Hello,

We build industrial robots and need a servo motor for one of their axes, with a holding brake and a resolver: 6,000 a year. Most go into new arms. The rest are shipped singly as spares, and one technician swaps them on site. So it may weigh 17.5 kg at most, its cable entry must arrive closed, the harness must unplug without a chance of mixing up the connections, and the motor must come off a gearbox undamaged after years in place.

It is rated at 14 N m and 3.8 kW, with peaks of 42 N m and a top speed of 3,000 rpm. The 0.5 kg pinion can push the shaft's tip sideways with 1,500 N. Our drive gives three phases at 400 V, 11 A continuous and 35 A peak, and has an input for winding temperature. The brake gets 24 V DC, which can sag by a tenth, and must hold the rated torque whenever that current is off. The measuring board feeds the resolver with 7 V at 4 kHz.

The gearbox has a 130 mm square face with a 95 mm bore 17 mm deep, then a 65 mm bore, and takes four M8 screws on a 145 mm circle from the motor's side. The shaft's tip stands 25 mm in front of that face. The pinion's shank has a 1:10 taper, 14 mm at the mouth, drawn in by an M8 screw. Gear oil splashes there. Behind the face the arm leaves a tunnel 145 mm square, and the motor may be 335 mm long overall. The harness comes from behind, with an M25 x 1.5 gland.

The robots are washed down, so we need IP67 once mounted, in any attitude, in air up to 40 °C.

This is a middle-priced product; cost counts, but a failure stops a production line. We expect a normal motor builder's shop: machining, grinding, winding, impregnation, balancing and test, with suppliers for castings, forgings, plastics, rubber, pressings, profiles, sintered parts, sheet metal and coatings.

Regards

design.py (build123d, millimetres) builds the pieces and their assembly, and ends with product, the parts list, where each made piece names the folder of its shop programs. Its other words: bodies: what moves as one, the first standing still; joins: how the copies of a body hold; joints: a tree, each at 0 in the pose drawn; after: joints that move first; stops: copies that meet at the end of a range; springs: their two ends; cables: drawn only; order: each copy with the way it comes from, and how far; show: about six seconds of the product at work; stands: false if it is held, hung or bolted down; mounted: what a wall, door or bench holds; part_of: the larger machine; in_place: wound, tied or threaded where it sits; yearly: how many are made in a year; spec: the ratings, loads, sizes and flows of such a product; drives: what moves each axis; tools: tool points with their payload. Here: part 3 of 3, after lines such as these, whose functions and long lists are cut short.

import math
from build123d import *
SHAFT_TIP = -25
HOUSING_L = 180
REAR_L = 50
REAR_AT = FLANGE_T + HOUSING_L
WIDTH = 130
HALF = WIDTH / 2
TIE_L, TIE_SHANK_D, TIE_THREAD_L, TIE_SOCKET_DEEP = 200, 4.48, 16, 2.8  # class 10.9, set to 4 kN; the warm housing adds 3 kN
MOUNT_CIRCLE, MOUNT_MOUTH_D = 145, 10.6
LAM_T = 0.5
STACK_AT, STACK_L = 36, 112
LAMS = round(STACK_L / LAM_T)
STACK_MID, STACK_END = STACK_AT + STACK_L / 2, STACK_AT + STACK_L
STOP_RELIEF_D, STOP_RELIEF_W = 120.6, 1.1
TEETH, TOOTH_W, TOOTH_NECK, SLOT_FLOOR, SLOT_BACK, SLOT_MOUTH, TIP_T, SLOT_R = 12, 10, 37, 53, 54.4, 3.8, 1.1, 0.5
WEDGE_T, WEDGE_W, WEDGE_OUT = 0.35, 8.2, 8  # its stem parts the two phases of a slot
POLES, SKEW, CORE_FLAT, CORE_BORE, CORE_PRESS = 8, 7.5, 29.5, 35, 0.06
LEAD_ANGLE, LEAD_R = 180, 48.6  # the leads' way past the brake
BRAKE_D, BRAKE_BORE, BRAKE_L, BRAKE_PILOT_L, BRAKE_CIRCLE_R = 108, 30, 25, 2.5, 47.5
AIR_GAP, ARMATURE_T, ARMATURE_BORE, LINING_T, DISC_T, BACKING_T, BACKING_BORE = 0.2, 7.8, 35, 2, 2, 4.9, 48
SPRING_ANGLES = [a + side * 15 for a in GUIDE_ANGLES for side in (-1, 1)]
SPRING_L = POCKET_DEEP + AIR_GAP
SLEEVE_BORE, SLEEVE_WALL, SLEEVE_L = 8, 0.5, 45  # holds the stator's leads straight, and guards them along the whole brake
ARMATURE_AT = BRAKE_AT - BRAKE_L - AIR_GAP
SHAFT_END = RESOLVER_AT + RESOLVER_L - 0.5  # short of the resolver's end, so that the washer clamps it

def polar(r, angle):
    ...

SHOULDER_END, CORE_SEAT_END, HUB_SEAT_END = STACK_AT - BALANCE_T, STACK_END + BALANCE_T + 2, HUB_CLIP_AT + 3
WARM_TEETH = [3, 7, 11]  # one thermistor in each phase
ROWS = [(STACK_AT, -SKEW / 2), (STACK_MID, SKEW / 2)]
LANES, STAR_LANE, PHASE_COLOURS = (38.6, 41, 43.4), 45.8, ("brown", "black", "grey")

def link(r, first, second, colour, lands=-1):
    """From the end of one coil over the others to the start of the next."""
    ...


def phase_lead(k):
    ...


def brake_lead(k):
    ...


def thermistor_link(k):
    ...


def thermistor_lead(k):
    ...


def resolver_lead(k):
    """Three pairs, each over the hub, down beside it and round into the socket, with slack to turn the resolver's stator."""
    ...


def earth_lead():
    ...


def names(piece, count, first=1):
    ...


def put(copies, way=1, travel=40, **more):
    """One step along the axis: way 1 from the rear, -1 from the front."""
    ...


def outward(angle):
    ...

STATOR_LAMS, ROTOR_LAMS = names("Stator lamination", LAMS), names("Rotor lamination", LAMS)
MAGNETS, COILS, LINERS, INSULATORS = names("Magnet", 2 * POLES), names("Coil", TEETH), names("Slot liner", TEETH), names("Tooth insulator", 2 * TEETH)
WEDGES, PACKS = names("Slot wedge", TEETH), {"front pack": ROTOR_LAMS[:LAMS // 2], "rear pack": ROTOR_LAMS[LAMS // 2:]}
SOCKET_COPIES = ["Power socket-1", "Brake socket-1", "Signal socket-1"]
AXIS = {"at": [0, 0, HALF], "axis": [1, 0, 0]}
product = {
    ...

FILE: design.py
    "joins": [
        *[[a, b, "glue"] for stack in (STATOR_LAMS, *PACKS.values()) for a, b in zip(stack, stack[1:])],  # bonding varnish
        *[[lamination, "Stator housing-1", "press"] for lamination in STATOR_LAMS[:LAMS - int(STOP_RELIEF_W / LAM_T)]],  # shrink fit
        ["Bearing bush-1", "Rear housing-1", "press"],  # shrink fit
        *[[liner, STATOR_LAMS[0], "glue"] for liner in LINERS],  # impregnating resin, here and in the next four; it wets every lamination, not only the one named
        *[[wedge, liner, "glue"] for wedge, liner in zip(WEDGES, LINERS)],
        *[[insulator, STATOR_LAMS[-(k // TEETH)], "glue"] for k, insulator in enumerate(INSULATORS)],
        *[[COILS[k % TEETH], insulator, "glue"] for k, insulator in enumerate(INSULATORS)],
        *[[f"Thermistor-{n + 1}", COILS[k], "glue"] for n, k in enumerate(WARM_TEETH)],
        *[[part, "Shaft-1", "press"] for part in (*ROTOR_LAMS, *names("Balance ring", 2), "Front bearing inner ring-1", "Rear bearing inner ring-1", "Key-1", "Resolver key-1")],
        *[[magnet, ROTOR_LAMS[(k // POLES) * LAMS // 2 + LAMS // 4], "glue"] for k, magnet in enumerate(MAGNETS)],  # bonded along the whole row
        *[["Magnet band-1", ring, "glue"] for ring in names("Balance ring", 2)],  # and on the magnets' crowns
        ["Brake lining-1", "Brake disc-1", "overmould"],
        ["Brake coil-1", "Brake body-1", "glue"],
        *[[f"{place} circlip-1", "Shaft-1", "snap"] for place in ("Front", "Hub", "Rear")],
        ["Shaft seal-1", "Front shield-1", "press"],
        ["Dowel-1", "Front shield-1", "press"],
        ["Dowel-2", "Rear housing-1", "press"],
        ["Dowel-3", "Rear housing-1", "press"],
        *[[socket, "Socket plate-1", "snap"] for socket in SOCKET_COPIES],
        ["Rating label-1", "Stator housing-1", "glue"],
        ["End screw-1", "Shaft-1", "glue"],  # medium threadlocker, here and in the next three
        *[[screw, "Front shield-1", "glue"] for screw in names("Retainer screw", 4)],
        *[[screw, "Brake body-1", "glue"] for screw in (*names("Brake screw", 3), *names("Fixing screw", 3))],
        *[[screw, "Rear housing-1", "glue"] for screw in (*names("Small screw", 5), *names("Cover screw", 4))],
    ],
    "joints": [
        {"name": "brake", "type": "slide", "on": "frame", "moves": "armature", "at": [ARMATURE_AT, 0, HALF], "axis": [1, 0, 0], "range": [0, AIR_GAP]},  # pulled open by the brake coil
        {"name": "rotor", "type": "hinge", "on": "frame", "moves": "rotor", **AXIS, "after": {"brake": AIR_GAP}},
    ],
    "stops": [
        {"joint": "brake", "at": 0, "between": ["Armature-1", "Brake lining-1"]},
        {"joint": "brake", "at": AIR_GAP, "between": ["Armature-1", "Brake body-1"]},
    ],
    "springs": [
        {"copy": f"Brake spring-{k + 1}", "from": ["frame", [ARMATURE_AT + SPRING_L, u, HALF + v]], "to": ["armature", [ARMATURE_AT, u, HALF + v]]}
        for k, (u, v) in enumerate(polar(BRAKE_CIRCLE_R, LEAD_ANGLE - a) for a in SPRING_ANGLES)
    ],
    "drives": [
        {"joint": "rotor", "by": ["Coil-1", "Magnet-1"], "rated": 14, "peak": 42, "speed": 3000 * 6, "brake": True},  # all twelve coils on all sixteen magnets
    ],
    "tools": [{"on": "Shaft-1", "at": [SHAFT_TIP, 0, HALF], "payload_kg": 0.5}],  # the robot's pinion
    # All supplies come from the robot's cabinet, by its harness through the M25 entry, and end at three keyed sockets: the stator, the brake and the resolver each bring their own.
    # Motor: servo drive, 3 x 400 V, 9.7 A rated and 31 A peak; U, V, W in 2.5 mm2 to the power socket; four coils in series in each phase, in star.
    # Warm, it gives 90 V per 1000 rpm, and needs 370 V for 42 N m at 3000 rpm. Its fuses and overcurrent trip are the cabinet's.
    # All leads have fluoropolymer insulation for 600 V and 180 C, and are laced to the coils' ends before impregnation.
    # Earth: 2.5 mm2 from the power socket to the earth screw; its pad, the joint faces of the housing, the lid's seat and the gland's seat are machined and left bare.
    # Brake: the cabinet's brake relay, 24 V DC 1.6 A; two leads of 0.5 mm2 to the brake socket. The stop button cuts drive and relay, and the springs close the brake.
    # Resolver: the robot's measuring board, 7 V 4 kHz 50 mA; excitation, sine and cosine pairs to the signal socket.
    # Thermistors: three in series, with reinforced insulation, to the drive's PTC input, 2.5 V 2 mA, by the power socket.
    "cables": [
        *[phase_lead(k) for k in range(3)],
        *[link(LANES[k % 3], k, k + 3, PHASE_COLOURS[k % 3]) for k in range(TEETH - 3)],
        *[link(STAR_LANE, k, k + 1, "yellow", lands=1) for k in (TEETH - 3, TEETH - 2)],
        earth_lead(),
        *[brake_lead(k) for k in range(2)],
        *[thermistor_link(k) for k in range(2)],
        *[thermistor_lead(k) for k in range(2)],
        *[resolver_lead(k) for k in range(6)],
    ],
    "order": [
        {"group": "winding", "steps": [
            {"put": STATOR_LAMS[:1]},
            *[put(lamination, 1, 5) for lamination in STATOR_LAMS[1:]],
            put(LINERS, 1, STACK_L + 5),
            put(INSULATORS[:TEETH], -1, 20),
            put(INSULATORS[TEETH:], 1, 20),
            {"put": COILS, "in_place": "wound"},
            put(WEDGES, 1, STACK_L + 3 * WEDGE_OUT),
            put(names("Thermistor", 3), 1, 10),
        ]},
        {"group": "stator", "steps": [
            {"put": ["Stator housing-1"]},
            put("@winding", -1, HOUSING_L),  # the housing is hot
            put("Housing O-ring-1", -1),
            put("Housing O-ring-2"),
        ]},
        *[{"group": pack, "steps": [{"put": sheets[:1]}, *[put(sheet, 1, 5) for sheet in sheets[1:]]]} for pack, sheets in PACKS.items()],  # stacked and bonded in the die
        {"group": "rotor", "steps": [
            {"put": ["Shaft-1"]},
            put("Balance ring-1", 1, SHAFT_END - SHOULDER_END + 5),
            put("@front pack", 1, SHAFT_END - STACK_AT + 5),
            put("@rear pack", 1, SHAFT_END - STACK_MID + 5),
            put("Balance ring-2", 1, SHAFT_END - STACK_END + 5),
            *[{"put": [magnet], "from": outward(ROWS[k // POLES][1] + 360 * k / POLES), "travel": 15} for k, magnet in enumerate(MAGNETS)],
            {"put": ["Magnet band-1"], "in_place": "wound"},
            {"put": ["Key-1", "Resolver key-1"], "from": outward(0), "travel": 10},
            put("Brake hub-1", 1, 100),
            put("Hub circlip-1", 1, 80),
        ]},
        {"group": "lined disc", "steps": [{"put": ["Brake disc-1"]}, put("Brake lining-1", 1, 10)]},  # moulded on
        {"group": "brake", "steps": [
            {"put": ["Brake body-1"]},
            put("Brake coil-1", -1),
            put(names("Brake spring", 6), -1),
            put("Armature-1", -1),
            put(names("Brake spacer", 3), -1),
            put("@lined disc", -1),  # centred on a mandrel until the springs hold it
            put("Backing plate-1", -1),
            put(names("Brake screw", 3), -1),
        ]},
        {"group": "rotor with brake", "steps": [
            {"put": ["@rotor"]},  # stands on an anvil under the shaft's front shoulder
            put("@brake", 1, 100),  # closed, and turned in plain view until its disc slides on to the hub
            put(["Rear bearing outer ring-1", "Rear bearing inner ring-1"], 1, 50),  # pressed by its inner ring; it keeps the brake on the shaft
            put("Rear circlip-1"),
        ]},
        {"group": "rear end", "steps": [
            {"put": ["Rear housing-1"]},
            put("Dowel-2", -1),
            put("Dowel-3"),
            put("Bearing bush-1", -1, 50),
            put("Wave spring-1", -1, 50),  # stuck in with grease
        ]},
        {"group": "sockets", "steps": [{"put": ["Socket plate-1"]}, put(SOCKET_COPIES, -1, 20)]},  # each on its leads, above the open housing
        {"group": "cover", "steps": [{"put": ["End cover-1"]}, put("Cover O-ring-1", -1)]},
        {"put": ["Front shield-1"]},
        put("Dowel-1"),
        put(["Front bearing outer ring-1", "Front bearing inner ring-1"]),
        put("Bearing retainer-1"),
        put(names("Retainer screw", 4)),
        put("@stator"),
        # A fixture holds the stator down and guides the shaft by both ends against the magnets' pull.
        put("@rotor with brake", 1, REAR_AT - SHAFT_TIP + 5),  # pressed by the shaft's rear shoulder; a tube through the empty seal seat backs the front bearing's inner ring
        put("Front circlip-1", -1),
        put("Lead sleeve-1", 1, SLEEVE_L + 5),  # the stator's sleeved leads lie in the brake's open scallop
        put("@rear end", 1, 100),  # the power and brake sockets are handed through its window before it is lowered
        put(names("Tie bolt", 4), 1, TIE_L + REAR_L),
        put(names("Fixing screw", 3), 1, 60),  # the shaft is turned until the brake's holes line up
        put(["Resolver stator-1", "Resolver rotor-1"]),
        put("End washer-1"),
        put("End screw-1"),
        put("Earth terminal-1"),
        put("Earth washer-1"),
        put("Earth lock washer-1"),
        put("Earth screw-1"),
        put("@sockets"),
        put(names("Small screw", 2, 4)),
        put(names("Resolver clamp", 3)),
        put(names("Small screw", 3)),  # tightened once the resolver's stator is turned to read zero, with the brake open and the rotor held by direct current from U to V
        put("@cover"),
        put(names("Cover screw", 4)),
        put("Lid O-ring-1"),
        put("Lid-1"),
        put(names("Lid washer", 2)),
        put(names("Lid screw", 2)),
        put("Plug seal-1"),
        put("Entry plug-1"),
        put("Shaft seal-1", -1),
        put("Pilot O-ring-1", -1),
        {"put": ["Rating label-1"], "from": [0, 0, 1], "travel": 10},
    ],
    "show": [
        {"move": {"brake": AIR_GAP}, "seconds": 0.5},
        {"move": {"rotor": 1080}, "seconds": 2.5},
        {"move": {"rotor": 0}, "seconds": 2.5},
        {"move": {"brake": 0}, "seconds": 0.5},
    ],
    "spec": {
        "size": [300, WIDTH, WIDTH], "grams": 15500, "volts": 400, "watts": 3800, "ip": 67,  # sealed when mounted on the gearbox
        "mates": [["Front shield-1", f"PCD {MOUNT_CIRCLE}"], ["Shaft-1", "M8"], ["Lid-1", "M25x1.5"]],
        "loads": [{"joint": "rotor", "newton_metres": 42}, {"on": "Shaft-1", "newtons": 1500, "way": [0, 0, -1], "at": [SHAFT_TIP, 0, HALF]}],
    },
}
